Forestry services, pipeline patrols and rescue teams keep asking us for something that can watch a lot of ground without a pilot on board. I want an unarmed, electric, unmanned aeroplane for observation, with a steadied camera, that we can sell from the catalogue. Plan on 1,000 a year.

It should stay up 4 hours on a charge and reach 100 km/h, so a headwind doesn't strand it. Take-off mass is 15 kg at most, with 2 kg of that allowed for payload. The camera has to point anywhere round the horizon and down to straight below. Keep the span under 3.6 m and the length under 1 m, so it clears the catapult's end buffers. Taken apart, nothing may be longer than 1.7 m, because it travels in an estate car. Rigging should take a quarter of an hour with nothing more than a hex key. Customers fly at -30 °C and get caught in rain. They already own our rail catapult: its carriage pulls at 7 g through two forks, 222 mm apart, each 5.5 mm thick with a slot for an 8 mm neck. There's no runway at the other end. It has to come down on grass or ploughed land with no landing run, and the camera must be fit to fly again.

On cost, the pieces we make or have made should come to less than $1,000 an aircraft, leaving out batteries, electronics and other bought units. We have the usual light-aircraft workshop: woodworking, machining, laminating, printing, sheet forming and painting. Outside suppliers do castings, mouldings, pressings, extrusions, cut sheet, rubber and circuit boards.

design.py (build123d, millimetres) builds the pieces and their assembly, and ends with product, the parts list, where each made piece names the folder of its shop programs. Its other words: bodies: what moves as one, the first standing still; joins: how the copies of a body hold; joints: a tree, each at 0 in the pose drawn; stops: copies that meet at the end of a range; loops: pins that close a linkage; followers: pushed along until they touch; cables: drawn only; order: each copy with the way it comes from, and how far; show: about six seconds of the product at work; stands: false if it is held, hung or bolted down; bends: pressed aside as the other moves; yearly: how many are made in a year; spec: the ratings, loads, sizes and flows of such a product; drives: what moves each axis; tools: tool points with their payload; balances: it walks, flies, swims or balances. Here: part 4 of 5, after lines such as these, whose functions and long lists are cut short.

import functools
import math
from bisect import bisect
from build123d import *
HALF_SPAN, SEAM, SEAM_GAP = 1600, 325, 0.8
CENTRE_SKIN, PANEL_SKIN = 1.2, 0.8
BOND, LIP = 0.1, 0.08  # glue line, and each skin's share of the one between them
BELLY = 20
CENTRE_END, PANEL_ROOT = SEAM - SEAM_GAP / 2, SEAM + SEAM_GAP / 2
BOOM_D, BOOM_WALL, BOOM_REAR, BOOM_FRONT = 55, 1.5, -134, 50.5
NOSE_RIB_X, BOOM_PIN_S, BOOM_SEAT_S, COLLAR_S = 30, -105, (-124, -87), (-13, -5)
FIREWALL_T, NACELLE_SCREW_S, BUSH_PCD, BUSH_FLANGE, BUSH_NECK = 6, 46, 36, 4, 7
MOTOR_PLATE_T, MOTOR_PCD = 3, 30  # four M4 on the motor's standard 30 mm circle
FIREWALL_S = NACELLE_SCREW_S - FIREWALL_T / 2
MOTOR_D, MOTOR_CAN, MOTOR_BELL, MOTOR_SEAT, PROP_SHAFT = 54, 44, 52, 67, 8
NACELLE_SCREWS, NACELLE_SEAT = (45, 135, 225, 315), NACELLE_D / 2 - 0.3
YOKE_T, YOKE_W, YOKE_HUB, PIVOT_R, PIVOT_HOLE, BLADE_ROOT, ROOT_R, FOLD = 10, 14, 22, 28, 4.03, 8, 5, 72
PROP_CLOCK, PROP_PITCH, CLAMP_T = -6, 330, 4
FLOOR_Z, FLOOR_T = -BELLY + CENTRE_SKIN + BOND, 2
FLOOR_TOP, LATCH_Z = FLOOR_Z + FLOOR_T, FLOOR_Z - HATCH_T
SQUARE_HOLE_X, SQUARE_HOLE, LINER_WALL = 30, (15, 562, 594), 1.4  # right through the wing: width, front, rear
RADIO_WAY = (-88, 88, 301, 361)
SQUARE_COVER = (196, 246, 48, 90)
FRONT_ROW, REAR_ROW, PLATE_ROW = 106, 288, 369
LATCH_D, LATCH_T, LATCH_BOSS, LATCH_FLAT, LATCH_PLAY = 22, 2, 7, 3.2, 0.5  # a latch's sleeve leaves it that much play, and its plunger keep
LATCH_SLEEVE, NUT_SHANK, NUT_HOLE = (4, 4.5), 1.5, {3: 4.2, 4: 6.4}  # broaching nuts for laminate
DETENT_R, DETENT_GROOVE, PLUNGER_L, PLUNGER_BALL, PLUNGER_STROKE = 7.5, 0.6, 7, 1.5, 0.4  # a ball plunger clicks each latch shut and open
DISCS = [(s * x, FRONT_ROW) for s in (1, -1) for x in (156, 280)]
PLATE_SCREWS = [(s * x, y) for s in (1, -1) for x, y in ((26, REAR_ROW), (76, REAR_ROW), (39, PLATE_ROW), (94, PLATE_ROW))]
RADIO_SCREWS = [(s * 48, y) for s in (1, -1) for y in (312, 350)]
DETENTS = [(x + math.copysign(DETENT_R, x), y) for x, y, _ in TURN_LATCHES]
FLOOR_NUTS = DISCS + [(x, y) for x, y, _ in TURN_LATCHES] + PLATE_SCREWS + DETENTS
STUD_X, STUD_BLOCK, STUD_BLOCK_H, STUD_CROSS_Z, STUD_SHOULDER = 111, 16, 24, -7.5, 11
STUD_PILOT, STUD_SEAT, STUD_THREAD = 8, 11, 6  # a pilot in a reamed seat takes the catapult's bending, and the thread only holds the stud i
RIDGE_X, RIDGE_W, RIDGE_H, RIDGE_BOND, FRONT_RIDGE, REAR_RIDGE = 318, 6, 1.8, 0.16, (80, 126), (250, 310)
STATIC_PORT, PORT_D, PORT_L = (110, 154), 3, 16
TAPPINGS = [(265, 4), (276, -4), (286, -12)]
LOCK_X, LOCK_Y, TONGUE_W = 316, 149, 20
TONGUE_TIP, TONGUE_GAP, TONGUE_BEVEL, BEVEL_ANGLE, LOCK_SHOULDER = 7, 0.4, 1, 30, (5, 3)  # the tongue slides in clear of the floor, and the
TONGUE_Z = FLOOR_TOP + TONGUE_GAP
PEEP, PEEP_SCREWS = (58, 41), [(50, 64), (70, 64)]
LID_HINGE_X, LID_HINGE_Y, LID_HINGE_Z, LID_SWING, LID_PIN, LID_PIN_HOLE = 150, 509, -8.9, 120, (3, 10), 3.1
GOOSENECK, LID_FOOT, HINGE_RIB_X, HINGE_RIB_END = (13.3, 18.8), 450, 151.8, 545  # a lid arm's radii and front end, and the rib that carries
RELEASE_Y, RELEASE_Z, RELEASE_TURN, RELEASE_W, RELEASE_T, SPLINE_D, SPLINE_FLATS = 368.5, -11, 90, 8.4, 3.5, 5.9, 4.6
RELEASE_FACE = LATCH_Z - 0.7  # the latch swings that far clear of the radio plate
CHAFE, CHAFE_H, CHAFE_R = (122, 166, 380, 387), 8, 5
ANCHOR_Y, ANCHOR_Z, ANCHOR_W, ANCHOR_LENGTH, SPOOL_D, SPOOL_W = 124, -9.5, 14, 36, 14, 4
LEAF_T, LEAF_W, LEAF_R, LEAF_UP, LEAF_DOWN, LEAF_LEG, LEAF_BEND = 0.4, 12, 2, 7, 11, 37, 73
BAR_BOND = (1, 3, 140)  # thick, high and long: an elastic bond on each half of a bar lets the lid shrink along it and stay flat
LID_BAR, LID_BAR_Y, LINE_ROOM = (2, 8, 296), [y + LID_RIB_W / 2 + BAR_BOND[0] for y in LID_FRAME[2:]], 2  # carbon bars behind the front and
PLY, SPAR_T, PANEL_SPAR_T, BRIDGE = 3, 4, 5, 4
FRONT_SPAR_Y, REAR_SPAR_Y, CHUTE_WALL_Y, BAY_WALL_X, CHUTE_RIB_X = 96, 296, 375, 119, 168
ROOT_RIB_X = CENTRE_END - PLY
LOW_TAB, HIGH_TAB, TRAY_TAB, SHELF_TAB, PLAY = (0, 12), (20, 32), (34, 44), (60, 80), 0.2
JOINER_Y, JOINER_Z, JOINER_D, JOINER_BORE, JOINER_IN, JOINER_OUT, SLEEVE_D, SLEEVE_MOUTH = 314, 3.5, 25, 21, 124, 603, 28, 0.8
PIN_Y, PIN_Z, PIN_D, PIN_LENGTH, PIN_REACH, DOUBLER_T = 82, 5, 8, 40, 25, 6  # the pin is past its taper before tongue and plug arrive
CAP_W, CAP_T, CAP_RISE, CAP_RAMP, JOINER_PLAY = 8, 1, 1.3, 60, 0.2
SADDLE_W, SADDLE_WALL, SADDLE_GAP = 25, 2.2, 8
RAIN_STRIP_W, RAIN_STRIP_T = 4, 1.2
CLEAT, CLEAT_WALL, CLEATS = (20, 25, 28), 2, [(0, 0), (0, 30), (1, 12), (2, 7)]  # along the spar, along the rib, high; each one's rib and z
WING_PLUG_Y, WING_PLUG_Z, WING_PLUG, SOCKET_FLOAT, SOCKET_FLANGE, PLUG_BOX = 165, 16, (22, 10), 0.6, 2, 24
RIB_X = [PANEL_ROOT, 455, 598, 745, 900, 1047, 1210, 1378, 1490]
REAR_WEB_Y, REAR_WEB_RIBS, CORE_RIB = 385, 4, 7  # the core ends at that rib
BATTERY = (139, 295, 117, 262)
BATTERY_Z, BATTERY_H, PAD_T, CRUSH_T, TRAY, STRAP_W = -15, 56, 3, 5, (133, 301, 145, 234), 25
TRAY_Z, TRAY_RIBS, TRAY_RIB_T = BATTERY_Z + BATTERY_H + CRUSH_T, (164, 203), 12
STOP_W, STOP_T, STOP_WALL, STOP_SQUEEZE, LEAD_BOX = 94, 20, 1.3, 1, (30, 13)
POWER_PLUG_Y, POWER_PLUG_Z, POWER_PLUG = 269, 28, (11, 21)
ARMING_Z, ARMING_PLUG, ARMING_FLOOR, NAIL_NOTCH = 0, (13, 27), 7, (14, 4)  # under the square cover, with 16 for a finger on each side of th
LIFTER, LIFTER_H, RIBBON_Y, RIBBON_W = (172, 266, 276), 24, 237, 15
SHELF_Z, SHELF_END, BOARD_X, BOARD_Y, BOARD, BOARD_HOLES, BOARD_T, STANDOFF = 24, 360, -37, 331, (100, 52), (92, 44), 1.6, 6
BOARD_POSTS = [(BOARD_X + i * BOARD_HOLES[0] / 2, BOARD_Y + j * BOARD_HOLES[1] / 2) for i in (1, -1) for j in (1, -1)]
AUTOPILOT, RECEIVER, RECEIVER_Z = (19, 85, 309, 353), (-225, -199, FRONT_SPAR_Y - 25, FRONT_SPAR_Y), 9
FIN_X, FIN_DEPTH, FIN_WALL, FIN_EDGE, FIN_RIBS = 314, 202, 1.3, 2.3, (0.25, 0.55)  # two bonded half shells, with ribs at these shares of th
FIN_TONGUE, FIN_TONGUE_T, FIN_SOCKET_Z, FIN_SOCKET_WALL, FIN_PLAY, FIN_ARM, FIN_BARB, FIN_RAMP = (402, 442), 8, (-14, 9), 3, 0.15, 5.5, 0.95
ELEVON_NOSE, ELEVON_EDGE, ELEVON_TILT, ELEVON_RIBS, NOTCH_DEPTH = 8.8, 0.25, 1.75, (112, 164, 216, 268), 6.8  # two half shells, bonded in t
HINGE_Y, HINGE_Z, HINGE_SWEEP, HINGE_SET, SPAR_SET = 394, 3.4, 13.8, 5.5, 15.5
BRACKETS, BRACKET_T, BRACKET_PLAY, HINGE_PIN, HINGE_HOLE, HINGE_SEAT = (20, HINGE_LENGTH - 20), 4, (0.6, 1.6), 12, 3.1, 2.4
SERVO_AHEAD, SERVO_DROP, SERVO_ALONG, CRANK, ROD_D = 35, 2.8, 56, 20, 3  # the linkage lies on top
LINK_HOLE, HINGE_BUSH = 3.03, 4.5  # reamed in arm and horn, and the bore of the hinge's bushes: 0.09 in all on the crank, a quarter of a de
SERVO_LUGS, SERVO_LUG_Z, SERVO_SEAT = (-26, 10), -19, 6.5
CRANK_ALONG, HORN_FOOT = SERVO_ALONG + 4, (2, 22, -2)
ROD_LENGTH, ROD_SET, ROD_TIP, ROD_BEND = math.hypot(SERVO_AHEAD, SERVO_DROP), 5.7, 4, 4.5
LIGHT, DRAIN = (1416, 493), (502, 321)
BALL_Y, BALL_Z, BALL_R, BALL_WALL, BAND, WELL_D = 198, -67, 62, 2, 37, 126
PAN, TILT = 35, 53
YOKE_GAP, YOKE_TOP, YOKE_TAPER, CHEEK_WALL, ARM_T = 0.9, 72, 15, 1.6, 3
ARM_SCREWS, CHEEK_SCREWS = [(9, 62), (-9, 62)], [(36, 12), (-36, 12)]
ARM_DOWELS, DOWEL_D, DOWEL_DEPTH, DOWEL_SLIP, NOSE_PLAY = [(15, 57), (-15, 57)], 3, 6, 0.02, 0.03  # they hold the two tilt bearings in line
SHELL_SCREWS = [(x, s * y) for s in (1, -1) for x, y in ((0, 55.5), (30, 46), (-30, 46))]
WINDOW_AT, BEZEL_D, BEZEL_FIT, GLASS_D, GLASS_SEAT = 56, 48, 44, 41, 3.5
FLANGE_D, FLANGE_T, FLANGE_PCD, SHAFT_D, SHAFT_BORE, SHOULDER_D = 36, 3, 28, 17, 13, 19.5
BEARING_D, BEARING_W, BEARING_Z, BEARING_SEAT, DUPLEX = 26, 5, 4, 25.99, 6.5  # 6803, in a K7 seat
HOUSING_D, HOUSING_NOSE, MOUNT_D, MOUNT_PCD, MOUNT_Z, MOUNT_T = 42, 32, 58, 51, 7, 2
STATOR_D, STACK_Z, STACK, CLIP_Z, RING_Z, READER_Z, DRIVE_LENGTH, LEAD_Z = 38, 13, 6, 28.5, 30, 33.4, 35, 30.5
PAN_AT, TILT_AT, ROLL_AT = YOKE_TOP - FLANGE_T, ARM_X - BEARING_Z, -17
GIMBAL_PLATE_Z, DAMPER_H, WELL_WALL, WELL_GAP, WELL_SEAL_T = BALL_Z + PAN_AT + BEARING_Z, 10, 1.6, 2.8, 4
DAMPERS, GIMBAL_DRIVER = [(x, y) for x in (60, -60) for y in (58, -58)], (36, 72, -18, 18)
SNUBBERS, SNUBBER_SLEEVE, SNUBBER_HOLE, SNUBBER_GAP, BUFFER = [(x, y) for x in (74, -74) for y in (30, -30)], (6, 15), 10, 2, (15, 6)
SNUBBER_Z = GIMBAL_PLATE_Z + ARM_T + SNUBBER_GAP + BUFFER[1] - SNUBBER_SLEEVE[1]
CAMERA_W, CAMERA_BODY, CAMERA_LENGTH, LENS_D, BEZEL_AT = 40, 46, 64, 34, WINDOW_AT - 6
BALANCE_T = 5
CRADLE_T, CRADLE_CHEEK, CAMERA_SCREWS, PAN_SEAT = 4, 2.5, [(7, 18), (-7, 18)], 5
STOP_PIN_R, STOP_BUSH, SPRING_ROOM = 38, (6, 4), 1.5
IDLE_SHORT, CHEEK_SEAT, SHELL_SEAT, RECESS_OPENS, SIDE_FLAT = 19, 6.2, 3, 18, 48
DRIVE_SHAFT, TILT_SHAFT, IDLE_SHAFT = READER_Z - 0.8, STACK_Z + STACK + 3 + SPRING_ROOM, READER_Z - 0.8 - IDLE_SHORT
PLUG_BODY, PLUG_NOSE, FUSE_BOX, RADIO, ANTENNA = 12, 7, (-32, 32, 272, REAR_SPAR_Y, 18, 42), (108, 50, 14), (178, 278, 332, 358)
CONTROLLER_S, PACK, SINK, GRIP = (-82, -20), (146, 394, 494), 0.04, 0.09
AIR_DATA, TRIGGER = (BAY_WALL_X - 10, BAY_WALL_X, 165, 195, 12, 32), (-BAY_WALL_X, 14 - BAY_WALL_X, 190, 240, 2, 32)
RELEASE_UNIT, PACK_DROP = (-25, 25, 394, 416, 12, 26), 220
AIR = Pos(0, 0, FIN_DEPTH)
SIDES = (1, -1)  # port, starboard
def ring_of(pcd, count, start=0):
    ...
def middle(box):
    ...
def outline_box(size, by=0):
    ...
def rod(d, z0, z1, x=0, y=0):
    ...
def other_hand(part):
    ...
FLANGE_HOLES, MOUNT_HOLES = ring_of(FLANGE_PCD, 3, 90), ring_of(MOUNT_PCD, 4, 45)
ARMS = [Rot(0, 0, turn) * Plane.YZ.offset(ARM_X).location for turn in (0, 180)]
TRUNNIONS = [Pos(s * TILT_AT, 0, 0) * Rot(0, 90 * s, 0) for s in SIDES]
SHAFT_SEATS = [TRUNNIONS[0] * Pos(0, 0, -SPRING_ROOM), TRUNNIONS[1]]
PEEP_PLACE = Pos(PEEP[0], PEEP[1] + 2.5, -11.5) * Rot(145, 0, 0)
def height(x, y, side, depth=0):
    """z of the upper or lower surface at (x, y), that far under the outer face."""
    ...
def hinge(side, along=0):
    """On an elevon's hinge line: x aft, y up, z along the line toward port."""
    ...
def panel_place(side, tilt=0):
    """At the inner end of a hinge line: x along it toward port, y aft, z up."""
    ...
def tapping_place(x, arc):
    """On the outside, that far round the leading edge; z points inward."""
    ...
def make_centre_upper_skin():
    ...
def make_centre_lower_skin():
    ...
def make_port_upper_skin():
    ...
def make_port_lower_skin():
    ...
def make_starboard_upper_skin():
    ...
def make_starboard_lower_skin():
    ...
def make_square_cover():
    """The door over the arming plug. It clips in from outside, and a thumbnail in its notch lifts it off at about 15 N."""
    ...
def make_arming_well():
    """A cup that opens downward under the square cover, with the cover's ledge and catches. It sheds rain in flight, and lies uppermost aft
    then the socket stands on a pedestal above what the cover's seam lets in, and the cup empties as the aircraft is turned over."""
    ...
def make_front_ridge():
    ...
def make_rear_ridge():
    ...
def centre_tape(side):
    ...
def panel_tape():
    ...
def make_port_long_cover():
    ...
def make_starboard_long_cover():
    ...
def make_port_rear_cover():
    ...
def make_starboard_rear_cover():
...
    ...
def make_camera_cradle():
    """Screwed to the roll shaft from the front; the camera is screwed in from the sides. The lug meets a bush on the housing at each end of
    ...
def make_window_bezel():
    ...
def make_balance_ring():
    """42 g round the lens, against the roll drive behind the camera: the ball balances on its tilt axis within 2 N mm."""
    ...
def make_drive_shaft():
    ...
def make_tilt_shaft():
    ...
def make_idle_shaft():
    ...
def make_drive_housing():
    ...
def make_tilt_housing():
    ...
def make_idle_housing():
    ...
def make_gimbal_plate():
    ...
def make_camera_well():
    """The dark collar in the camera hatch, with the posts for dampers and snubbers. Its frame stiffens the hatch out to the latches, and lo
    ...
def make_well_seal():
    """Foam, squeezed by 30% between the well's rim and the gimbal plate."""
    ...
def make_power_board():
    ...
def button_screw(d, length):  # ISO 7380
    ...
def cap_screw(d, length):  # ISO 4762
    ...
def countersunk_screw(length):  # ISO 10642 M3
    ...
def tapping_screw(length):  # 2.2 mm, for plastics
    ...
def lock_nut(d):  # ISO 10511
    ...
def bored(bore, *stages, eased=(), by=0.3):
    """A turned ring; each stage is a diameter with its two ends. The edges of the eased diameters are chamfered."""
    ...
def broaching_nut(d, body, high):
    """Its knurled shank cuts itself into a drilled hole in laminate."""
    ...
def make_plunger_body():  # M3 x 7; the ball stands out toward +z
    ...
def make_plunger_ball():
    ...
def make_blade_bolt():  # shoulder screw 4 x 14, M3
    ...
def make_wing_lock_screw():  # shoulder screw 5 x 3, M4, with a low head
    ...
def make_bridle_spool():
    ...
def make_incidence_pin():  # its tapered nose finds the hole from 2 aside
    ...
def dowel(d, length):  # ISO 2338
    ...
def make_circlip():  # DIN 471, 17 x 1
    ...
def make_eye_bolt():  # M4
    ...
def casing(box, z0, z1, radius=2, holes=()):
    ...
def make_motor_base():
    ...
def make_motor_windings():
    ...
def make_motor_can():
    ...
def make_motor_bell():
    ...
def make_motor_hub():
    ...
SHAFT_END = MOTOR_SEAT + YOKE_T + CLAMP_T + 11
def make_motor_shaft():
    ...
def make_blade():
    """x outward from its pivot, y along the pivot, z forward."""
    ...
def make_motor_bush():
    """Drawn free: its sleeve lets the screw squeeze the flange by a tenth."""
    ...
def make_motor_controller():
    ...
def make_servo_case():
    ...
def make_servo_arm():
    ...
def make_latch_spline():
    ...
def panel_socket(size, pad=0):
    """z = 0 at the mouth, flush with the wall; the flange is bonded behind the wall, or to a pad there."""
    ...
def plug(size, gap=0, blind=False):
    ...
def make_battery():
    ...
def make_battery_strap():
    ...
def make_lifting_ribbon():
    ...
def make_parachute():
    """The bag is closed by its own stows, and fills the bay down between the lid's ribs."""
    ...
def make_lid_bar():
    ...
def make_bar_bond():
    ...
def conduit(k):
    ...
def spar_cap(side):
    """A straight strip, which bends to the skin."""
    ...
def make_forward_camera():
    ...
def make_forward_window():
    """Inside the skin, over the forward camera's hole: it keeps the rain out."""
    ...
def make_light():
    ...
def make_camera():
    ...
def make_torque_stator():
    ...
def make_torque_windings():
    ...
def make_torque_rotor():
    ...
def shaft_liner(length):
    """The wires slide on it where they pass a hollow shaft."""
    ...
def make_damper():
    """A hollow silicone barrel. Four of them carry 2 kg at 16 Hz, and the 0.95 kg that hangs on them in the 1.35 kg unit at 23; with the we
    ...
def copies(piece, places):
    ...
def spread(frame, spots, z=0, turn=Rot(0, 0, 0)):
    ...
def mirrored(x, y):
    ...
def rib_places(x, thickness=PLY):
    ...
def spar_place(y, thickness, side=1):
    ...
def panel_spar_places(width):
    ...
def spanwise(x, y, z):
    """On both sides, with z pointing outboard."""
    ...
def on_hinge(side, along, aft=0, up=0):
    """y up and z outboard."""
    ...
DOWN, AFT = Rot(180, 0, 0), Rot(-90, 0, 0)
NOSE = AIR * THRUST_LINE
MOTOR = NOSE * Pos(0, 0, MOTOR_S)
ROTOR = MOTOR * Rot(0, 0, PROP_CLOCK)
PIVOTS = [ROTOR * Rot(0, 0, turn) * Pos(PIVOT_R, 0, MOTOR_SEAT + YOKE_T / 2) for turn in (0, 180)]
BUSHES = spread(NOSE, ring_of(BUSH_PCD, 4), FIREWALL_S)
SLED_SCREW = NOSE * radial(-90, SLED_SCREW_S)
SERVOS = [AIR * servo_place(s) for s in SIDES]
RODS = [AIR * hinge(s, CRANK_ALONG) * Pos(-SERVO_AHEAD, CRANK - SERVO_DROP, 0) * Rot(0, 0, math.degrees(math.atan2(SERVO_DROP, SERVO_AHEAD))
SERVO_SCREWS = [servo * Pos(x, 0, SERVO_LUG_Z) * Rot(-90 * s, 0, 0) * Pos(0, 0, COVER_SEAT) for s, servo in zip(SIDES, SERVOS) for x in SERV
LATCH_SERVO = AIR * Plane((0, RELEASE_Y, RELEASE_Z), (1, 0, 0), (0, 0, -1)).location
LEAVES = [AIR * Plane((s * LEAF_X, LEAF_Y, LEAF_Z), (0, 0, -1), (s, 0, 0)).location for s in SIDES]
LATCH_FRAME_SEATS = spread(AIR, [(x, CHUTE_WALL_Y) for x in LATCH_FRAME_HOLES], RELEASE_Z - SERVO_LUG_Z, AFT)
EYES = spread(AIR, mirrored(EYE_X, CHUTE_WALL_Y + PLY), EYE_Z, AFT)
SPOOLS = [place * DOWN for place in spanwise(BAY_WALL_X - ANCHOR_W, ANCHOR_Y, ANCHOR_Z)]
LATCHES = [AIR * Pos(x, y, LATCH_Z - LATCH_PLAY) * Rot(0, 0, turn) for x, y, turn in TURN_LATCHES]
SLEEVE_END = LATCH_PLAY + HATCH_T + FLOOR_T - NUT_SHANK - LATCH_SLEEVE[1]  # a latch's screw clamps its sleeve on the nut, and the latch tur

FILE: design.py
PLUNGERS = spread(AIR, DETENTS, LATCH_Z - LATCH_PLAY + 0.1, DOWN)  # each is screwed down to suit its latch
SADDLES = [AIR * Plane((s * x, JOINER_Y, JOINER_Z), (0, 1, 0), (1, 0, 0)).location for s in SIDES for x in (BAY_WALL_X + PLY + SADDLE_W / 2, ROOT_RIB_X - SADDLE_W / 2)]
BELLY_RISE = math.degrees(math.atan2(height(LIGHT[0] + 10, LIGHT[1], -1) - height(LIGHT[0] - 10, LIGHT[1], -1), 20))
LIGHTS = [AIR * Pos(s * LIGHT[0], LIGHT[1], height(*LIGHT, -1, PANEL_SKIN + 0.03)) * Rot(0, -s * BELLY_RISE, 0) * Rot(0, 0, s * HINGE_SWEEP) for s in SIDES]
POWER_SOCKETS, ARMING = spanwise(BAY_WALL_X + PLY, POWER_PLUG_Y, POWER_PLUG_Z), AIR * Pos(*middle(SQUARE_COVER), ARMING_Z) * DOWN
PORTS = [AIR * tapping_place(*tapping) for tapping in TAPPINGS] + [AIR * Pos(*STATIC_PORT, FLOOR_Z - BOND)]
WING_SOCKETS = spanwise(CENTRE_END, WING_PLUG_Y, WING_PLUG_Z)
BOARD_PLACE = AIR * Pos(BOARD_X, BOARD_Y, SHELF_Z - STANDOFF) * DOWN
WELL = AIR * Pos(0, BALL_Y, 0)
YOKE = WELL * Pos(0, 0, BALL_Z) * Rot(0, 0, PAN)
LOOK = YOKE * Rot(90 + TILT, 0, 0)
# The camera's drives in the order pan, roll, tilt, idle trunnion
SHAFTS = [YOKE * Pos(0, 0, PAN_AT), LOOK * Pos(0, 0, ROLL_AT) * DOWN, *[LOOK * seat for seat in SHAFT_SEATS]]
HOUSINGS = [WELL * Pos(0, 0, BALL_Z + PAN_AT), SHAFTS[1] * Rot(0, 0, 45), *[YOKE * trunnion for trunnion in TRUNNIONS]]
BEARINGS = [HOUSINGS[k] * Pos(0, 0, BEARING_Z + second * (BEARING_W + 1)) for k, second in ((0, 0), (0, 1), (1, 0), (1, 1), (2, 0), (3, 0))]
TORQUE_MOTORS = [HOUSINGS[k] * Pos(0, 0, BEARING_Z + BEARING_W + DUPLEX * (k < 2)) for k in (0, 1, 2)]
ENCODERS = [HOUSINGS[k] * Pos(0, 0, -IDLE_SHORT * (k == 3)) for k in (0, 1, 3)]
CRADLE = LOOK * Pos(0, 0, ROLL_AT)
ROLL_SEATS = spread(HOUSINGS[1], MOUNT_HOLES, MOUNT_Z, DOWN)
DAMPER_FEET = spread(WELL, DAMPERS, GIMBAL_PLATE_Z - DAMPER_H)
SNUBBER_FEET = spread(WELL, SNUBBERS, SNUBBER_Z)
SNUBBER_TOPS = [foot * Pos(0, 0, SNUBBER_SLEEVE[1]) for foot in SNUBBER_FEET]
ARM_SEATS = [place for arm in ARMS for place in spread(YOKE * arm, ARM_SCREWS)]

if __name__ == "__main__":
    insert, latch_screw, plate_screw, small_cap = bored(3, (4, -4, 0)), button_screw(3, 8), button_screw(3, 6), cap_screw(2, 6)
    assembly = Compound(children=[
        AIR * make_centre_lower_skin(),  # Centre lower skin-1
        AIR * make_centre_upper_skin(),  # Centre upper skin-1
        AIR * make_square_cover(),  # Square cover-1
        *copies(make_hole_liner(), spread(AIR, mirrored(SQUARE_HOLE_X, 0))),  # Hole liner
        *copies(make_front_ridge(), spread(AIR, mirrored(RIDGE_X, 0))),  # Front ridge
        *copies(make_rear_ridge(), spread(AIR, mirrored(RIDGE_X, 0))),  # Rear ridge
        AIR * centre_tape(1),  # Port centre tape-1
        AIR * centre_tape(-1),  # Starboard centre tape-1
        AIR * make_port_long_cover(),  # Port long cover-1
        AIR * make_starboard_long_cover(),  # Starboard long cover-1
        AIR * make_port_rear_cover(),  # Port rear cover-1
        AIR * make_starboard_rear_cover(),  # Starboard rear cover-1
        AIR * Pos(0, 0, FLOOR_Z) * make_floor(),  # Floor-1
        *copies(broaching_nut(3, 5.5, 1.5), spread(AIR, FLOOR_NUTS, FLOOR_TOP)),  # Floor nut
        spar_place(FRONT_SPAR_Y, SPAR_T) * make_front_spar(),  # Front spar-1
        spar_place(REAR_SPAR_Y, SPAR_T) * make_rear_spar(),  # Rear spar-1
        spar_place(CHUTE_WALL_Y, PLY) * make_parachute_wall(),  # Parachute wall-1
        *copies(make_bay_wall(), rib_places(BAY_WALL_X)),  # Bay wall
        *copies(make_root_rib(), rib_places(ROOT_RIB_X)),  # Root rib
        *copies(make_nose_rib(), rib_places(NOSE_RIB_X)),  # Nose rib
        *copies(make_parachute_rib(), rib_places(CHUTE_RIB_X)),  # Parachute rib
        *copies(make_battery_tray(), [AIR * Pos(0, 0, TRAY_Z), AIR * Pos(0, 0, TRAY_Z + PLY) * Rot(0, 180, 0)]),  # Battery tray
        *copies(make_battery_pad(), [AIR * Pos(0, 0, TRAY_Z - CRUSH_T), AIR * Pos(0, 0, TRAY_Z) * Rot(0, 180, 0)]),  # Battery pad
        *copies(make_tray_rib(), [spar_place(y, TRAY_RIB_T, s) for s in SIDES for y in TRAY_RIBS]),  # Tray rib
        *copies(make_front_battery_stop(), spread(AIR, mirrored(middle(BATTERY)[0], 0), FLOOR_TOP)),  # Front battery stop
        *copies(make_rear_battery_stop(), spread(AIR, mirrored(middle(BATTERY)[0], 0))),  # Rear battery stop
        AIR * Pos(0, 0, SHELF_Z) * make_avionics_shelf(),  # Avionics shelf-1
        *copies(make_pin_doubler(), spanwise(ROOT_RIB_X - DOUBLER_T, PIN_Y, PIN_Z) + spanwise(PANEL_ROOT + PLY, PIN_Y, PIN_Z)),  # Pin doubler
        *copies(make_joiner_sleeve(), spanwise(BAY_WALL_X - 1, JOINER_Y, JOINER_Z)),  # Joiner sleeve
        *copies(make_sleeve_saddle(), SADDLES),  # Sleeve saddle
        *copies(make_stud_block(), spread(AIR, mirrored(STUD_X, REAR_ROW), FLOOR_TOP)),  # Stud block
        *copies(make_launch_stud(), spread(AIR, mirrored(STUD_X, REAR_ROW), FLOOR_Z)),  # Launch stud
        *copies(make_fin_socket(), [AIR * Pos(s * FIN_X, sum(FIN_TONGUE) / 2, 0) * Rot(0, 0, 90 - 90 * s) for s in SIDES]),  # Fin socket
        *copies(make_fin_port_half(), spread(AIR, mirrored(FIN_X, 0))),  # Fin port half
        *copies(make_fin_starboard_half(), spread(AIR, mirrored(FIN_X, 0))),  # Fin starboard half
        # hatches
        *copies(make_battery_hatch(), [AIR * Pos(0, 0, LATCH_Z), AIR * Pos(0, 0, FLOOR_Z) * Rot(0, 180, 0)]),  # Battery hatch
        AIR * Pos(0, 0, LATCH_Z) * make_camera_hatch(),  # Camera hatch-1
        AIR * Pos(0, 0, LATCH_Z) * make_radio_plate(),  # Radio plate-1
        *copies(make_hatch_disc(), spread(AIR, DISCS, LATCH_Z - PLAY)),  # Hatch disc
        *copies(make_turn_latch(), LATCHES),  # Turn latch
        *copies(make_plunger_body(), PLUNGERS),  # Plunger body
        *copies(make_plunger_ball(), PLUNGERS),  # Plunger ball
        *copies(make_hatch_lifter(), rib_places(LIFTER[0], STOP_T)),  # Hatch lifter
        *copies(bored(3.1, (LATCH_SLEEVE[0], 0, LATCH_SLEEVE[1])), [latch * Pos(0, 0, SLEEVE_END) for latch in LATCHES]),  # Latch sleeve
        *copies(latch_screw, spread(AIR, DISCS, LATCH_Z - PLAY - LATCH_T, DOWN) + [latch * Pos(0, 0, SLEEVE_END) * DOWN for latch in LATCHES]),  # Hatch screw
        *copies(plate_screw, spread(AIR, PLATE_SCREWS, LATCH_Z, DOWN)),  # Plate screw
        # supply and avionics
        *copies(make_battery(), spread(AIR, mirrored(middle(BATTERY)[0], 0))),  # Battery
        *copies(make_battery_strap(), spread(AIR, mirrored(*middle(BATTERY)))),  # Battery strap
        *copies(make_lifting_ribbon(), spread(AIR, mirrored(middle(BATTERY)[0], RIBBON_Y))),  # Lifting ribbon
        *copies(panel_socket(POWER_PLUG), POWER_SOCKETS),  # Power socket
        *copies(plug(POWER_PLUG), POWER_SOCKETS),  # Battery plug
        AIR * make_arming_well(),  # Arming well-1
        ARMING * panel_socket(ARMING_PLUG, ARMING_FLOOR - ARMING_Z - PLY),  # Arming socket-1
        ARMING * plug(ARMING_PLUG),  # Arming plug-1
        AIR * casing(FUSE_BOX[:4], *FUSE_BOX[4:]),  # Fuse box-1
        BOARD_PLACE * make_power_board(),  # Power board-1
        *copies(broaching_nut(3, 5.5, STANDOFF), spread(AIR, BOARD_POSTS, SHELF_Z, DOWN)),  # Board standoff
        *copies(plate_screw, spread(AIR, BOARD_POSTS, SHELF_Z - STANDOFF - BOARD_T, DOWN)),  # Board screw
        AIR * Pos(0, 0, SHELF_Z - PAD_T) * make_autopilot_pad(),  # Autopilot pad-1
        AIR * casing(AUTOPILOT, SHELF_Z - PAD_T - 16, SHELF_Z - PAD_T, 4),  # Autopilot-1
        AIR * Pos(*middle(RADIO_WAY), FLOOR_Z) * casing(outline_box(RADIO), 0, RADIO[2], 3, [rod(3, -1, 6, x, y - middle(RADIO_WAY)[1]) for x, y in RADIO_SCREWS]),  # Radio-1
        *copies(plate_screw, spread(AIR, RADIO_SCREWS, LATCH_Z, DOWN)),  # Radio screw
        *copies(casing(ANTENNA, 0, 3), spread(AIR, [(0, 0), (-ANTENNA[0] - ANTENNA[1], 0)], -BELLY + CENTRE_SKIN + 1.25)),  # Antenna
        AIR * casing(RECEIVER, RECEIVER_Z, RECEIVER_Z + 9),  # Satellite receiver-1
        AIR * make_forward_camera_mount(),  # Forward camera mount-1
        AIR * PEEP_PLACE * make_forward_camera(),  # Forward camera-1
        AIR * make_forward_window(),  # Forward window-1
        *copies(tapping_screw(6.5), [AIR * Pos(x, y, height(x, y + 2, -1)) * DOWN for x, y in PEEP_SCREWS]),  # Mount screw
        AIR * casing(AIR_DATA[:4], *AIR_DATA[4:]),  # Air data unit-1
        *copies(bored(1.5, (PORT_D, 0, PORT_L)), PORTS),  # Pressure port
        *copies(panel_socket(WING_PLUG, PAD_T), WING_SOCKETS),  # Wing socket
        *copies(make_socket_pad(), [socket * Pos(0, 0, -PLY - PAD_T) for socket in WING_SOCKETS]),  # Socket pad
        *copies(make_socket_retainer(), WING_SOCKETS),  # Socket retainer
        # parachute
        AIR * make_parachute_lid(),  # Parachute lid-1
        *copies(make_lid_bar(), [AIR * Pos(0, y, lid_bar_z(y)) for y in LID_BAR_Y]),  # Lid bar
        *copies(make_bar_bond(), [place for y in LID_BAR_Y for place in spread(AIR, mirrored((LID_BAR[2] - BAR_BOND[2]) / 2, y), lid_bar_z(y))]),  # Bar bond
        *copies(make_lid_arm(), [place * Pos(LID_HINGE_Y, LID_HINGE_Z) for place in rib_places(LID_HINGE_X - ARM_T / 2, ARM_T)]),  # Lid arm
        AIR * make_parachute(),  # Parachute-1
        AIR * casing(RELEASE_UNIT[:4], *RELEASE_UNIT[4:], 5),  # Canopy release-1
        AIR * casing(TRIGGER[:4], *TRIGGER[4:]),  # Parachute trigger-1
        *copies(make_lid_hinge_rib(), rib_places(HINGE_RIB_X, PANEL_SPAR_T)),  # Lid hinge rib
        *copies(dowel(*LID_PIN), spanwise(HINGE_RIB_X + PANEL_SPAR_T - LID_PIN[1], LID_HINGE_Y, LID_HINGE_Z)),  # Lid pin
        *copies(make_lid_spring(), LEAVES),  # Lid spring
        AIR * make_spring_block(),  # Spring block-1
        *copies(insert, LEAVES),  # Spring insert
        *copies(plate_screw, [leaf * Pos(0, 0, LEAF_T) for leaf in LEAVES]),  # Spring screw
        *copies(make_eye_bolt(), EYES),  # Riser eye
        *copies(bored(4.3, (12, 0, 1)), [eye * Pos(0, 0, -PLY) * DOWN for eye in EYES]),  # Eye washer
        *copies(lock_nut(4), [eye * Pos(0, 0, -PLY - 1) * DOWN for eye in EYES]),  # Eye nut
        *copies(make_anchor_block(), spread(AIR, mirrored(BAY_WALL_X - ANCHOR_W / 2, FRONT_SPAR_Y + SPAR_T), FLOOR_TOP + STUD_BLOCK / 2, AFT)),  # Anchor block
        *copies(make_bridle_spool(), SPOOLS),  # Bridle spool
        *copies(make_chafe_block(), spread(AIR, mirrored(middle(CHAFE)[0], 0), FLOOR_Z)),  # Chafe block
        *copies(button_screw(5, 30), [spool * Pos(0, 0, SPOOL_W) for spool in SPOOLS]),  # Anchor bolt
        *copies(bored(5.3, (10, 0, 1)), spanwise(BAY_WALL_X + PLY, ANCHOR_Y, ANCHOR_Z)),  # Anchor washer
        *copies(lock_nut(5), spanwise(BAY_WALL_X + PLY + 1, ANCHOR_Y, ANCHOR_Z)),  # Anchor nut
        LATCH_SERVO * Pos(sum(SERVO_LUGS) / 2, -SERVO_SEAT, 0) * make_latch_frame(),  # Latch frame-1
        *copies(insert, LATCH_FRAME_SEATS),  # Frame insert
        *copies(latch_screw, [seat * Pos(0, 0, PLY) for seat in LATCH_FRAME_SEATS]),  # Frame screw
        LATCH_SERVO * make_servo_case(),  # Latch servo-1
        LATCH_SERVO * make_latch_spline(),  # Latch spline-1
        *copies(tapping_screw(6.5), [LATCH_SERVO * Pos(x, 1, SERVO_LUG_Z) * AFT for x in SERVO_LUGS]),  # Latch servo screw
        AIR * Pos(0, RELEASE_Y, RELEASE_FACE) * make_parachute_latch(),  # Parachute latch-1
        AIR * Pos(0, RELEASE_Y, RELEASE_FACE - RELEASE_T) * DOWN * cap_screw(2, 12),  # Spline screw-1
        # nose
        NOSE * make_nose_boom(),  # Nose boom-1
        NOSE * make_boom_saddle(),  # Boom saddle-1
        NOSE * make_boom_collar(),  # Boom collar-1
        NOSE * radial(90, BOOM_PIN_S) * Pos(0, 0, BOOM_D / 2 - BOOM_WALL) * dowel(3, 8),  # Boom pin-1
        NOSE * make_controller_sled(),  # Controller sled-1
        NOSE * make_motor_controller(),  # Motor controller-1
        SLED_SCREW * Pos(0, 0, FIREWALL_R - 0.5) * insert,  # Sled insert-1
        SLED_SCREW * Pos(0, 0, BOOM_D / 2) * cap_screw(3, 6),  # Sled screw-1
        NOSE * Pos(0, 0, FIREWALL_S) * make_firewall(),  # Firewall-1
        *copies(make_motor_bush(), BUSHES + [bush * Pos(0, 0, FIREWALL_T) * DOWN for bush in BUSHES]),  # Motor bush
        *copies(bored(3.2, (4.5, -BUSH_FLANGE, FIREWALL_T + BUSH_FLANGE)), BUSHES),  # Bush sleeve
        *copies(bored(3.7, (11, 0, 0.8)), [bush * Pos(0, 0, -BUSH_FLANGE) * DOWN for bush in BUSHES]),  # Bush washer
        *copies(cap_screw(3, 18), [bush * Pos(0, 0, -BUSH_FLANGE - 0.8) * DOWN for bush in BUSHES]),  # Bush screw
        MOTOR * Pos(0, 0, -MOTOR_PLATE_T) * make_motor_plate(),  # Motor plate-1
        *copies(button_screw(4, 8), spread(MOTOR, ring_of(MOTOR_PCD, 4, 45), -MOTOR_PLATE_T, DOWN)),  # Motor screw
        MOTOR * make_motor_base(),  # Motor base-1
        MOTOR * make_motor_windings(),  # Motor windings-1

        ROTOR * make_motor_can(),  # Motor can-1
        ROTOR * make_motor_bell(),  # Motor bell-1
        ROTOR * make_motor_hub(),  # Motor hub-1
        ROTOR * make_motor_shaft(),  # Motor shaft-1
        NOSE * make_nacelle(),  # Nacelle-1
        *copies(button_screw(3, 10), [NOSE * radial(angle, NACELLE_SCREW_S) * Pos(0, 0, NACELLE_SEAT) for angle in NACELLE_SCREWS]),  # Nacelle screw
        ROTOR * Pos(0, 0, MOTOR_SEAT) * make_propeller_yoke(),  # Propeller yoke-1
        ROTOR * Pos(0, 0, MOTOR_SEAT + YOKE_T) * make_propeller_washer(),  # Propeller washer-1
        ROTOR * Pos(0, 0, MOTOR_SEAT + YOKE_T + CLAMP_T) * lock_nut(PROP_SHAFT),  # Propeller nut-1
        *copies(make_blade(), PIVOTS),  # Blade
        *copies(make_blade_bolt(), [pivot * Pos(0, YOKE_W / 2, 0) * AFT for pivot in PIVOTS]),  # Blade bolt
        *copies(bored(3.2, (9, 0, 1)), [pivot * Pos(0, -YOKE_W / 2, 0) * Rot(90, 0, 0) for pivot in PIVOTS]),  # Blade washer
        *copies(lock_nut(3), [pivot * Pos(0, -YOKE_W / 2 - 1, 0) * Rot(90, 0, 0) for pivot in PIVOTS]),  # Blade nut
        # wing panels
        AIR * make_port_lower_skin(),  # Port lower skin-1
        AIR * make_port_upper_skin(),  # Port upper skin-1
        AIR * make_starboard_lower_skin(),  # Starboard lower skin-1
        AIR * make_starboard_upper_skin(),  # Starboard upper skin-1
        AIR * make_port_wing_cover(),  # Port wing cover-1
        AIR * make_starboard_wing_cover(),  # Starboard wing cover-1
        AIR * make_port_tip_cover(),  # Port tip cover-1
        AIR * make_starboard_tip_cover(),  # Starboard tip cover-1
        AIR * panel_tape(),  # Port nose tape-1
        AIR * other_hand(panel_tape()),  # Starboard nose tape-1
        AIR * panel_core(),  # Port core-1
        AIR * other_hand(panel_core()),  # Starboard core-1
        *copies(make_panel_spar(), panel_spar_places(PANEL_SPAR_T)),  # Panel spar
        *copies(make_spar_cleat(), [AIR * cleat_place(k, z, s) for s in SIDES for k, z in CLEATS]),  # Spar cleat
        *copies(spar_cap(1), panel_spar_places(CAP_W)),  # Upper spar cap
        *copies(spar_cap(-1), panel_spar_places(CAP_W)),  # Lower spar cap
        *copies(make_joiner_doubler(), rib_places(RIB_X[2] - PANEL_SPAR_T, PANEL_SPAR_T)),  # Joiner doubler
        *copies(make_rear_web(), [spar_place(REAR_WEB_Y, PLY, s) for s in SIDES]),  # Rear web
        *copies(make_panel_root_rib(), rib_places(RIB_X[0])),  # Panel root rib
        *copies(make_panel_rib_a(), rib_places(RIB_X[1])),  # Panel rib A
        *copies(make_panel_rib_b(), rib_places(RIB_X[2])),  # Panel rib B
        *copies(make_panel_rib_c(), rib_places(RIB_X[3])),  # Panel rib C
        *copies(make_panel_rib_d(), rib_places(RIB_X[4])),  # Panel rib D
        *copies(make_elevon_inner_rib(), rib_places(RIB_X[5])),  # Elevon inner rib
        *copies(make_panel_nose_rib(), rib_places(RIB_X[6])),  # Panel nose rib
        *copies(make_elevon_outer_rib(), rib_places(RIB_X[7])),  # Elevon outer rib
        *copies(make_tip_rib(), rib_places(RIB_X[8])),  # Tip rib
        *copies(bored(JOINER_BORE, (JOINER_D - JOINER_PLAY, 0, JOINER_OUT - JOINER_IN), eased=[JOINER_D - JOINER_PLAY], by=1), spanwise(JOINER_IN, JOINER_Y, JOINER_Z)),  # Joiner
        *copies(make_incidence_pin(), spanwise(SEAM - PIN_REACH, PIN_Y, PIN_Z)),  # Incidence pin
        *copies(plug(WING_PLUG, SEAM_GAP, blind=True), WING_SOCKETS),  # Wing plug
        *copies(make_plug_box(), [AIR * plug_box_place(s) for s in SIDES]),  # Plug box
        *copies(conduit(0), [AIR * conduit_place(0, s) for s in SIDES]),  # Inner conduit
        *copies(conduit(1), [AIR * conduit_place(1, s) for s in SIDES]),  # Outer conduit
        AIR * panel_place(1) * make_port_servo_well(),  # Port servo well-1
        AIR * panel_place(-1) * make_starboard_servo_well(),  # Starboard servo well-1
        *copies(make_rain_strip(), rib_places(PANEL_ROOT - RAIN_STRIP_T, RAIN_STRIP_T)),  # Rain strip
        *copies(make_lock_tongue(), [AIR * Pos(s * LOCK_X, LOCK_Y, TONGUE_Z) * Rot(0, 0, 90 - 90 * s) for s in SIDES]),  # Lock tongue
        *copies(broaching_nut(4, 8.7, 2), spread(AIR, mirrored(LOCK_X, LOCK_Y), TONGUE_Z + FLOOR_T)),  # Tongue nut
        *copies(make_wing_lock_screw(), spread(AIR, mirrored(LOCK_X, LOCK_Y), TONGUE_Z + FLOOR_T - NUT_SHANK - LOCK_SHOULDER[1], DOWN)),  # Wing lock screw
        *copies(make_light(), LIGHTS),  # Navigation light
        AIR * panel_place(1, ELEVON_TILT) * make_port_elevon_top(),  # Port elevon top-1
        AIR * panel_place(1, ELEVON_TILT) * make_port_elevon_bottom(),  # Port elevon bottom-1
        AIR * panel_place(-1, ELEVON_TILT) * make_starboard_elevon_top(),  # Starboard elevon top-1
        AIR * panel_place(-1, ELEVON_TILT) * make_starboard_elevon_bottom(),  # Starboard elevon bottom-1
        *copies(make_hinge_bracket(), [AIR * hinge(s, along) for s in SIDES for along in BRACKETS]),  # Hinge bracket
        *copies(bored(LINK_HOLE, (HINGE_BUSH, -BRACKET_T / 2, BRACKET_T / 2)), [AIR * hinge(s, along) for s in SIDES for along in BRACKETS]),  # Hinge bush
        *copies(dowel(3, HINGE_PIN), [on_hinge(s, along - HINGE_PIN / 2) for s in SIDES for along in BRACKETS]),  # Hinge pin
        *copies(make_elevon_horn(), [AIR * hinge(s, CRANK_ALONG) * Pos(0, 0, -FLOOR_T / 2) for s in SIDES]),  # Elevon horn
        *copies(make_servo_frame(), [on_hinge(s, SERVO_ALONG, sum(SERVO_LUGS) / 2 - SERVO_AHEAD, -SERVO_DROP - SERVO_SEAT) for s in SIDES]),  # Servo frame
        *copies(make_servo_case(), SERVOS),  # Elevon servo
        *copies(make_servo_arm(), [on_hinge(s, SERVO_ALONG, -SERVO_AHEAD, -SERVO_DROP) for s in SIDES]),  # Servo arm
        AIR * panel_place(1) * make_port_servo_cover(),  # Port servo cover-1
        AIR * panel_place(-1) * make_starboard_servo_cover(),  # Starboard servo cover-1
        *copies(tapping_screw(16), SERVO_SCREWS),  # Servo screw
        *copies(make_pushrod(), RODS),  # Pushrod
        *copies(bored(ROD_D - GRIP, (8, 0, 0.8)), [link * Pos(x, 0, -2) for link in RODS for x in (0, ROD_LENGTH)]),  # Rod keeper
        # camera ball
        WELL * Pos(0, 0, FLOOR_Z) * make_camera_well(),  # Camera well-1
        *copies(insert, DAMPER_FEET),  # Damper insert
        *copies(make_damper(), DAMPER_FEET),  # Damper
        WELL * Pos(0, 0, GIMBAL_PLATE_Z - WELL_GAP) * make_well_seal(),  # Well seal-1
        WELL * Pos(0, 0, GIMBAL_PLATE_Z) * make_gimbal_plate(),  # Gimbal plate-1
        *copies(plate_screw, spread(WELL, DAMPERS, GIMBAL_PLATE_Z + ARM_T)),  # Damper screw
        *copies(insert, SNUBBER_FEET),  # Snubber insert
        *copies(bored(3.2, (SNUBBER_SLEEVE[0], 0, SNUBBER_SLEEVE[1])), SNUBBER_FEET),  # Snubber sleeve
        *copies(bored(SNUBBER_SLEEVE[0], (BUFFER[0], -BUFFER[1], 0)), SNUBBER_TOPS),  # Snubber buffer
        *copies(bored(3.2, (BUFFER[0], 0, 1)), SNUBBER_TOPS),  # Snubber washer
        *copies(button_screw(3, 20), [top * Pos(0, 0, 1) for top in SNUBBER_TOPS]),  # Snubber screw
        WELL * Pos(0, 0, GIMBAL_PLATE_Z + ARM_T) * casing(GIMBAL_DRIVER, 0, 9),  # Gimbal driver-1
        *copies(make_drive_housing(), HOUSINGS[:2]),  # Drive housing
        HOUSINGS[2] * make_tilt_housing(),  # Tilt housing-1
        HOUSINGS[3] * make_idle_housing(),  # Idle housing-1
        *copies(make_drive_shaft(), SHAFTS[:2]),  # Drive shaft
        SHAFTS[2] * make_tilt_shaft(),  # Tilt shaft-1
        SHAFTS[3] * make_idle_shaft(),  # Idle shaft-1
        SHAFTS[1] * shaft_liner(DRIVE_SHAFT),  # Roll liner-1
        SHAFTS[3] * shaft_liner(IDLE_SHAFT),  # Idle liner-1
        *copies(bored(SHAFT_D, (19.9, 0, BEARING_W), eased=[SHAFT_D]), BEARINGS),  # Bearing inner ring
        *copies(bored(20.4, (BEARING_D, 0, BEARING_W), eased=[BEARING_D]), BEARINGS),  # Bearing outer ring
        *copies(bored(SHAFT_D + 0.2, (19.8, -0.5, 0)), TORQUE_MOTORS[:2]),  # Wave washer
        SHAFTS[2] * bored(SHAFT_D + 0.2, (19.8, FLANGE_T, BEARING_Z + SPRING_ROOM)),  # Wave spring-1
        *copies(make_torque_stator(), TORQUE_MOTORS),  # Torque stator
        *copies(make_torque_windings(), TORQUE_MOTORS),  # Torque windings
        *copies(make_torque_rotor(), TORQUE_MOTORS),  # Torque rotor
        *copies(bored(2.8, (4, -1.8, 0), (6, 0, 1)), [frame * radial(0, LEAD_Z) * Pos(0, 0, HOUSING_D / 2) for frame in HOUSINGS[:2]]),  # Lead grommet
        *copies(make_circlip(), [shaft * Pos(0, 0, CLIP_Z) for shaft in SHAFTS[:2]]),  # Circlip
        *copies(bored(SHAFT_D + 0.04, (28, RING_Z, DRIVE_SHAFT)), ENCODERS),  # Encoder ring
        *copies(bored(SHAFT_BORE, (STATOR_D + 0.9, READER_Z, DRIVE_LENGTH)), ENCODERS),  # Encoder reader
        HOUSINGS[0] * bored(0, (SHAFT_BORE - 0.6, 18, DRIVE_LENGTH), (24, DRIVE_LENGTH, DRIVE_LENGTH + 2)),  # Slip ring stator-1
        HOUSINGS[0] * bored(0, (SHAFT_BORE - 0.1, 12, 17.8)),  # Slip ring rotor-1
        *copies(countersunk_screw(6), [place for shaft in SHAFTS[2:] for place in spread(shaft, FLANGE_HOLES, FLANGE_T - SINK)]),  # Flange screw
        *copies(latch_screw, spread(SHAFTS[0], FLANGE_HOLES, -PAN_SEAT, DOWN)),  # Bridge screw
        *copies(button_screw(3, 5), spread(SHAFTS[1], FLANGE_HOLES, -CRADLE_T / 2, DOWN)),  # Cradle screw
        *copies(bored(3, (4, -3, 0)), [place for shaft in SHAFTS[2:] for place in spread(shaft, FLANGE_HOLES)]),  # Flange insert
        *copies(button_screw(3, 5), [place for k in (0, 2, 3) for place in spread(HOUSINGS[k], MOUNT_HOLES, MOUNT_Z + MOUNT_T)]),  # Housing screw
        *copies(plate_screw, ROLL_SEATS[::2]),  # Roll screw
        *copies(bored(3.2, (STOP_BUSH[0], 0, STOP_BUSH[1])), ROLL_SEATS[1::2]),  # Stop bush
        *copies(button_screw(3, 10), [seat * Pos(0, 0, STOP_BUSH[1]) for seat in ROLL_SEATS[1::2]]),  # Stop screw
        *copies(insert, spread(HOUSINGS[1], MOUNT_HOLES, MOUNT_Z + MOUNT_T, DOWN)),  # Roll insert
        YOKE * make_yoke_bridge(),  # Yoke bridge-1
        *copies(make_yoke_arm(), [YOKE * arm for arm in ARMS]),  # Yoke arm
        *copies(dowel(3, 6), [YOKE * arm * Pos(0, -STOP_PIN_R, ARM_T - 6) for arm in ARMS]),  # Stop pin
        *copies(insert, ARM_SEATS),  # Arm insert
        *copies(latch_screw, [seat * Pos(0, 0, ARM_T) for seat in ARM_SEATS]),  # Arm screw
        *copies(dowel(DOWEL_D, 8), [place for arm in ARMS for place in spread(YOKE * arm, ARM_DOWELS, ARM_T - 8)]),  # Arm dowel
        *copies(make_cheek_seal(), [YOKE * arm * Pos(0, 0, BOND) for arm in ARMS]),  # Cheek seal
        *copies(make_cheek(), [YOKE, YOKE * Rot(0, 0, 180)]),  # Cheek
        *copies(small_cap, [place for arm in ARMS for place in spread(YOKE * arm, CHEEK_SCREWS, CHEEK_SEAT)]),  # Cheek screw
        LOOK * make_ball_rear_shell(),  # Ball rear shell-1
        LOOK * make_ball_tilt_side(),  # Ball tilt side-1
        LOOK * make_ball_idle_side(),  # Ball idle side-1
        LOOK * make_ball_front_shell(),  # Ball front shell-1
        LOOK * make_shell_seal(),  # Shell seal-1
        *copies(bored(2, (3, -3, 0)), spread(LOOK, SHELL_SCREWS)),  # Shell insert
        *copies(small_cap, spread(LOOK, SHELL_SCREWS, SHELL_SEAT)),  # Shell screw
        LOOK * Pos(0, 0, BEZEL_AT - BALANCE_T) * make_balance_ring(),  # Balance ring-1
        LOOK * Pos(0, 0, BEZEL_AT) * make_window_bezel(),  # Window bezel-1
        LOOK * Pos(0, 0, BEZEL_AT + GLASS_SEAT) * bored(0, (GLASS_D, 0, 2)),  # Window-1
        CRADLE * make_camera_cradle(),  # Camera cradle-1
        CRADLE * Pos(0, 0, CRADLE_T) * make_camera(),  # Camera-1
        *copies(latch_screw, [CRADLE * Pos(x, s * (CAMERA_W / 2 + BOND + CRADLE_CHEEK), CRADLE_T + z) * Rot(-90 * s, 0, 0) for s in SIDES for x, z in CAMERA_SCREWS]),  # Camera screw
        CRADLE * Pos(0, -CAMERA_W / 2 - BOND - CRADLE_CHEEK, 9) * Rot(90, 0, 0) * casing(outline_box((10, 10)), 0, 3, 1),  # Inertial sensor-1
    ])


# ================================================================ the product
HANDS, RIBS = ("Port", "Starboard"), ("Panel rib A", "Panel rib B", "Panel rib C", "Panel rib D", "Elevon inner rib", "Panel nose rib", "Elevon outer rib", "Tip rib")
FIN_HALVES, BALL_SIDES = ("Fin port half", "Fin starboard half"), ("Ball tilt side", "Ball idle side")
UP, UNDER, BEHIND, AHEAD = [0, 0, 1], [0, 0, -1], [0, 1, 0], [0, -1, 0]


def both(*names):
    return [f"{hand} {name}" for name in names for hand in HANDS]


def each(name, first, last=None):
    return [f"{name}-{k}" for k in range(first, (last or first) + 1)]


def ones(*names, k=1):
    return [f"{name}-{k}" for name in names]


def cleats(k):
    return each("Spar cleat", len(CLEATS) * (k - 1) + 1, len(CLEATS) * k)


def made(material, finish, *names, **words):
    return {name: {"folder": name.lower().replace(" ", "_"), "material": material, "finish": finish, **words} for name in names}


def standard(size, *names):
    return {name: {"bought": size, **({"finish": "stainless steel"} if size.startswith("ISO") else {})} for name in names}


def unit(sold_as, *parts, **words):
    """parts: name, material, finish and grams of each piece of a bought unit."""
    return {name: {"bought": sold_as, "material": material, "finish": finish, "grams": grams, **words} for name, material, finish, grams in parts}


def thread(d, start, end, male=False, spots=((0, 0),)):
    return [{"male": male, "d": d, "pitch": {2: 0.4, 3: 0.5, 4: 0.7, 5: 0.8, 6: 1, 8: 1.25}[d], "from": [x, y, start], "to": [x, y, end]} for x, y in spots]


def at(frame, x=0, y=0, z=0):
    return [round(v, 4) for v in (frame * Pos(x, y, z)).position]


def way(frame, x=0, y=0, z=1):
    return [round(v, 6) for v in (frame * Pos(x, y, z)).position - frame.position]


def joined(how, piece, *others):
    return [[piece, other, how] for other in others]


def pairs(how, firsts, seconds):
    return [[a, b, how] for a, b in zip(firsts, seconds)]


def hinged(name, on, moves, frame, limits=None, axis=(0, 0, 1), **words):
    return {"name": name, "type": "hinge", "on": on, "moves": moves, "at": at(frame), "axis": way(frame, *axis), **({"range": limits} if limits else {}), **words}


def drive(joint, fixed, moving, rated, peak, speed):
    return {"joint": joint, "by": [fixed, moving], "rated": rated, "peak": peak, "speed": speed}


def put(names, source=None, travel=80, **words):
    return {"put": [names] if isinstance(names, str) else names, **({"from": source, "travel": travel} if source else {}), **words}


def group(name, source, travel, *work):
    return [{"group": name, "steps": list(work)}, put("@" + name, source, travel)]


def via(frame, *points, body="frame"):
    return [(body, Vector(at(frame, *point))) for point in points]


def cable(d, finish, *legs):
    route = [stop for leg in legs for stop in leg]
    runs = [(b[1] - a[1]).normalized() for a, b in zip(route, route[1:])]
    return {"d": d, "finish": finish, "through": [[body, [round(v, 2) for v in point], [round(v, 3) for v in (before + after).normalized()]]
                                                  for (body, point), before, after in zip(route, [runs[0], *runs], [*runs, runs[-1]])]}


def twin(d, finishes, apart, *legs):
    """Two cores side by side."""
    return [cable(d, finish, *[[(body, point + Vector(apart) * s / 2) for body, point in leg] for leg in legs]) for s, finish in zip(SIDES, finishes)]


POLES = ("red rubber", "black rubber")
MOTOR_SOLD, SERVO_SOLD = "brushless outrunner motor 4435, 380 KV, 22.2 V 1800 W, shaft 8", "wing servo 30 x 10 x 35.5, sealed to IP67, metal gears, 6 V, 2 A stalled, 1 N m"
PLUNGER_SOLD = "ball plunger M3 x 7, slot, steel, 1.5 to 3 N"
PIECES = {
    **made("PC", "white paint", "Centre lower skin", "Centre upper skin", *both("lower skin", "upper skin"), "Battery hatch", "Camera hatch"),
    **made("PC-ABS", "white paint", *both("long cover", "rear cover", "wing cover", "tip cover", "elevon top", "elevon bottom", "servo cover"), "Parachute lid", *FIN_HALVES,
           "Nacelle", "Cheek", "Ball rear shell", "Ball front shell", "Front ridge", "Rear ridge"),
    **made("PC-ABS", "white plastic", "Hole liner", "Boom collar", *BALL_SIDES, *both("servo well")),
    **made("PC-ABS", "black plastic", "Camera well"),
    **made("PA6-GF30", "white paint", "Yoke bridge"),
    **made("PA6-GF30", "black plastic", "Spar cleat", "Sleeve saddle", "Rear battery stop", "Fin socket", "Hinge bracket", "Servo frame", "Latch frame", "Boom saddle", "Socket retainer", "Plug box"),
    **made("PA6-GF30", "#4a4e60 plastic", "Turn latch"),
    **made("PA12", "white paint", "Square cover"),
    **made("PA12", "white plastic", "Spring block", "Arming well", "Chafe block"),
    **made("PA12", "black plastic", "Controller sled", "Forward camera mount", "Camera cradle"),
    **made("PA12", "#4a4e60 plastic", "Parachute latch"),
    **made("phenolic laminate", "black plastic", "Floor", "Front spar", "Rear spar", "Avionics shelf", "Parachute wall", "Bay wall", "Panel spar", "Joiner doubler", "Lock tongue", "Elevon horn", "Lid hinge rib"),
    **made("plywood", "black paint", "Root rib", "Parachute rib", "Panel root rib"),
    **made("plywood", "birch", "Nose rib", "Battery tray", "Tray rib", "Pin doubler", "Rear web", *RIBS),
    **made("foam", "dark grey foam", "Battery pad", "Front battery stop", "Autopilot pad", "Well seal", "Cheek seal", "Rain strip", "Hatch lifter", "Socket pad"),
    **made("aluminium 6061-T6", "aluminium", "Joiner sleeve", "Nose boom", "Firewall", "Motor plate", "Propeller yoke", "Propeller washer", "Yoke arm", "Anchor block", "Lid arm",
           "Tilt shaft", "Idle shaft", "Drive housing", "Tilt housing", "Idle housing"),
    **made("aluminium 6061-T6", "aluminium", "Drive shaft", threads=thread(3, 0, FLANGE_T, spots=FLANGE_HOLES)),
    **made("aluminium 6061-T6", "aluminium", "Stud block", threads=thread(STUD_THREAD, STUD_SEAT + 1, STUD_BLOCK_H)),
    **made("aluminium 6061-T6", "black paint", "Gimbal plate"),
    **made("aluminium 6061-T6", "#565a72 paint", "Radio plate", "Hatch disc"),
    **made("aluminium 6061-T6", "#23283a paint", "Window bezel"),
    **made("stainless steel 303", "stainless steel", "Launch stud", threads=thread(STUD_THREAD, PILOT_END + 2, STUD_END, male=True)),
    **made("stainless steel 304", "stainless steel", "Pushrod", "Balance ring"),
    **made("stainless spring steel 301", "stainless steel", "Lid spring", flexible=True),
    **made("FR4", "green", "Power board"),
    # Every machine screw that has no locknut, and each launch stud, has a nylon locking patch, which does polycarbonate and its blend no harm
    **standard("ISO7380 M3x5", "Housing screw", "Cradle screw"), **standard("ISO7380 M3x6", "Plate screw", "Board screw", "Radio screw", "Damper screw", "Roll screw", "Spring screw"),
    **standard("ISO7380 M3x8", "Hatch screw", "Frame screw", "Bridge screw", "Camera screw", "Arm screw"), **standard("ISO7380 M3x10", "Nacelle screw", "Stop screw"), **standard("ISO7380 M5x30", "Anchor bolt"),
    **standard("ISO7380 M4x8", "Motor screw"), **standard("ISO10642 M3x6", "Flange screw"), **standard("ISO7380 M3x20", "Snubber screw"),
    **unit("low-head shoulder screw 5 x 3, M4, stainless, with a nylon patch", ("Wing lock screw", "stainless steel 303", "stainless steel", 1.8),
           threads=thread(4, -LOCK_SHOULDER[1], -LOCK_SHOULDER[1] - 5, male=True)),
    **standard("ISO4762 M2x6", "Cheek screw", "Shell screw"), **standard("ISO4762 M2x12", "Spline screw"),
    **standard("ISO4762 M3x6", "Sled screw"), **standard("ISO4762 M3x18", "Bush screw"),
    # A blade pulls 900 N at full speed, and swings on the ground shoulder; the nut is tight on the shoulder's end
    **unit("shoulder screw 4 x 14, M3, 12.9", ("Blade bolt", "alloy steel 12.9", "zinc steel", 2.5), threads=thread(3, -YOKE_W - 1, -YOKE_W - 7, male=True)),
    **unit("thick washer DIN 7349 M3, 3.2 x 9 x 1", ("Blade washer", "stainless steel 304", "stainless steel", 0.4)),
    **standard("TAPPING 2.2x6.5", "Mount screw", "Latch servo screw"), **standard("TAPPING 2.2x16", "Servo screw"),
    **standard("ISO10511 M3", "Blade nut"), **standard("ISO10511 M4", "Eye nut"), **standard("ISO7040 M5", "Anchor nut"), **standard("ISO7040 M8", "Propeller nut"), **standard("ISO7089 M5", "Anchor washer"),
    **unit("large or penny washer ISO7093 M3.5, 11 x 0.8, zinc steel", ("Bush washer", "mild steel", "zinc steel", 0.5)),  # wider than the firewall's holes: the motor stays on if a bush tears

    **unit(PLUNGER_SOLD, ("Plunger body", "mild steel", "blackened steel", 0.29), threads=thread(3, -PLUNGER_L, 0, male=True)),
    **unit(PLUNGER_SOLD, ("Plunger ball", "hardened steel", "hardened steel", 0.014)),
    **standard("INSERT M3x4", "Sled insert", "Damper insert", "Snubber insert", "Roll insert", "Arm insert", "Spring insert", "Frame insert"), **standard("INSERT M3x3", "Flange insert"),
    **standard("INSERT M2x3", "Shell insert"),
    **standard("ISO2338 3x10", "Lid pin"), **standard("ISO2338 3x12", "Hinge pin"), **standard("ISO2338 3x6", "Stop pin"), **standard("ISO2338 3x8", "Boom pin", "Arm dowel"),
    **unit("locating pin 8 x 40 with a tapered nose", ("Incidence pin", "stainless steel 303", "stainless steel", 15)),
    **standard("BEARING 6803", "Bearing inner ring", "Bearing outer ring"),  # greased, with non-contact seals, which shut the three axes
    **unit("knurled broaching nut M3, for a 4.2 hole", ("Floor nut", "stainless steel 303", "stainless steel", 0.3), threads=thread(3, 1.5, -NUT_SHANK)),
    **unit("knurled broaching nut M4, for a 6.4 hole", ("Tongue nut", "stainless steel 303", "stainless steel", 1), threads=thread(4, 2, -NUT_SHANK)),
    **unit("knurled broaching standoff M3 x 6, for a 4.2 hole", ("Board standoff", "stainless steel 303", "stainless steel", 0.9), threads=thread(3, STANDOFF, -NUT_SHANK)),
    **unit("sintered bronze plain bush 3 x 4.5 x 4", ("Hinge bush", "sintered bronze", "brass", 0.25)),
    **unit("spacer 3.1 x 4 x 4.5", ("Latch sleeve", "brass C360", "brass", 0.2)),
    **unit("spacer 3.2 x 6 x 15", ("Snubber sleeve", "aluminium", "aluminium", 0.8)),
    **unit("rubber buffer ring 6 x 15 x 6, 60 Shore A", ("Snubber buffer", "rubber", "black rubber", 1)),
    **unit("penny washer M3, 3.2 x 15 x 1", ("Snubber washer", "stainless steel 304", "stainless steel", 1.3)),
    **unit("nylon tube 8 x 7 x 752", ("Inner conduit", "PA6", "white plastic", 10)),
    **unit("nylon tube 5 x 4 x 251", ("Outer conduit", "PA6", "white plastic", 2)),
    **unit("form-in-place gasket of foamed polyurethane, 2.5 thick", ("Shell seal", "rubber", "black rubber", 1)),
    **unit("pultruded carbon fibre strip 8 x 2 x 296", ("Lid bar", "carbon fibre", "black plastic", 7.3)),
    **unit("form-in-place bead of elastic MS polymer adhesive 1 x 3 x 140, for -45 C", ("Bar bond", "rubber", "black rubber", 0.6)),
    **unit("spacer 3.2 x 6 x 4", ("Stop bush", "aluminium", "aluminium", 0.2)),
    **unit("nylon tube 12.9 x 11, cut to the roll shaft", ("Roll liner", "PA6", "white plastic", 1.3)), **unit("nylon tube 12.9 x 11, cut to the idle shaft", ("Idle liner", "PA6", "white plastic", 0.5)),
    **unit("round rope thimble 5.1 x 14 x 4, stainless", ("Bridle spool", "stainless steel 316", "stainless steel", 3.1)),
    **unit("short pressure tapping tube 3 x 1.5 x 16", ("Pressure port", "stainless steel 304", "stainless steel", 0.7)),
    **unit("glass fibre tape 25 mm, laid wet with epoxy", *[(name, "glass fibre", "light grey plastic", 4) for name in both("centre tape")], flexible=True),
    **unit("glass fibre tape 25 mm, 1.25 m, laid wet with epoxy", *[(name, "glass fibre", "light grey plastic", 17) for name in both("nose tape")], flexible=True),
    **unit("two-part rigid polyurethane foam resin, 35 kg/m3, poured", *[(name, "rigid polyurethane", "#d9c58c plastic", 215) for name in both("core")]),
    **unit("pultruded carbon fibre strip 8 x 1, cut to the web's upper edge", ("Upper spar cap", "carbon fibre", "black plastic", 15)),
    **unit("pultruded carbon fibre strip 8 x 1, cut to the web's lower edge", ("Lower spar cap", "carbon fibre", "black plastic", 15)),
    **unit("shaft circlip DIN 471 17 x 1, groove 16.2 x 1.1", ("Circlip", "spring steel", "blackened steel", 0.8)),
    **unit("wave spring washer 17.2 x 19.8, 20 N", ("Wave washer", "spring steel", "steel", 0.2), flexible=True),
    **unit("multi-turn wave spring 17.2 x 19.8, 4.5 free, 20 N at 2.5", ("Wave spring", "spring steel", "steel", 0.5)),
    **unit("eye bolt M4 x 11, stainless A4", ("Riser eye", "stainless steel 316", "stainless steel", 7), threads=thread(4, 0, -11, male=True)),
    **unit("large washer ISO 7093 M4, 4.3 x 12 x 1", ("Eye washer", "stainless steel 304", "stainless steel", 0.8)),
    **unit("push-on retaining clip 3 x 8", ("Rod keeper", "spring steel", "blackened steel", 0.1)),
    **unit("rubber grommet for a 4 mm hole, one flange", ("Lead grommet", "rubber", "black rubber", 0.1)),
    **unit("spacer 3.2 x 4.5 x 14", ("Bush sleeve", "brass C360", "brass", 0.9)),
    **unit("flanged rubber bush 4.5 x 7 x 11", ("Motor bush", "rubber", "black rubber", 0.5)),
    **unit("hollow silicone camera isolator 14 x 10 M3, stud and tapped hole, 5 N/mm", ("Damper", "silicone", "black rubber", 2.5), threads=thread(3, 0, -4, male=True) + thread(3, DAMPER_H, DAMPER_H - 4)),
    **unit("carbon fibre tube 25 x 21 x 479, ground to 24.8", ("Joiner", "carbon fibre", "black plastic", 105)),
    **unit(MOTOR_SOLD, ("Motor base", "aluminium", "black paint", 40), threads=thread(4, 0, 7, spots=ring_of(MOTOR_PCD, 4, 45))),
    **unit(MOTOR_SOLD, ("Motor windings", "copper", "#5a2420 paint", 230), ("Motor can", "steel", "black paint", 165), ("Motor bell", "aluminium", "#c9a27a paint", 22), ("Motor hub", "aluminium", "black paint", 16)),
    **unit(MOTOR_SOLD, ("Motor shaft", "steel", "blackened steel", 35), threads=thread(PROP_SHAFT, SHAFT_END, MOTOR_SEAT + YOKE_T + 1, male=True)),
    **unit("folding propeller blade 15 x 13, carbon, 8 mm root, 4 mm pivot", ("Blade", "carbon fibre", "#1c1a22 plastic", 18)),
    **unit("brushless speed controller 6S 100 A, with brake and capacitors for long leads", ("Motor controller", "aluminium", "black paint", 90)),
    **unit(SERVO_SOLD, ("Elevon servo", "aluminium", "red paint", 26), ("Servo arm", "aluminium", "aluminium", 2)),
    **unit("latch " + SERVO_SOLD, ("Latch servo", "aluminium", "red paint", 26)),
    **unit("latch " + SERVO_SOLD, ("Latch spline", "steel", "steel", 1.5), threads=thread(2, 4, -2)),
    # Two packs hold 1332 Wh. Less the 15% that they must keep and 25 Wh for launch and climb, that is 4.6 h at 240 W: the rated 4 h and a reserve
    **unit("semi-solid lithium polymer battery 6S 22.2 V 30 Ah, 3 C, with protection board and thermistor", ("Battery", "lithium polymer", "#2a3f7a plastic", 2650)),
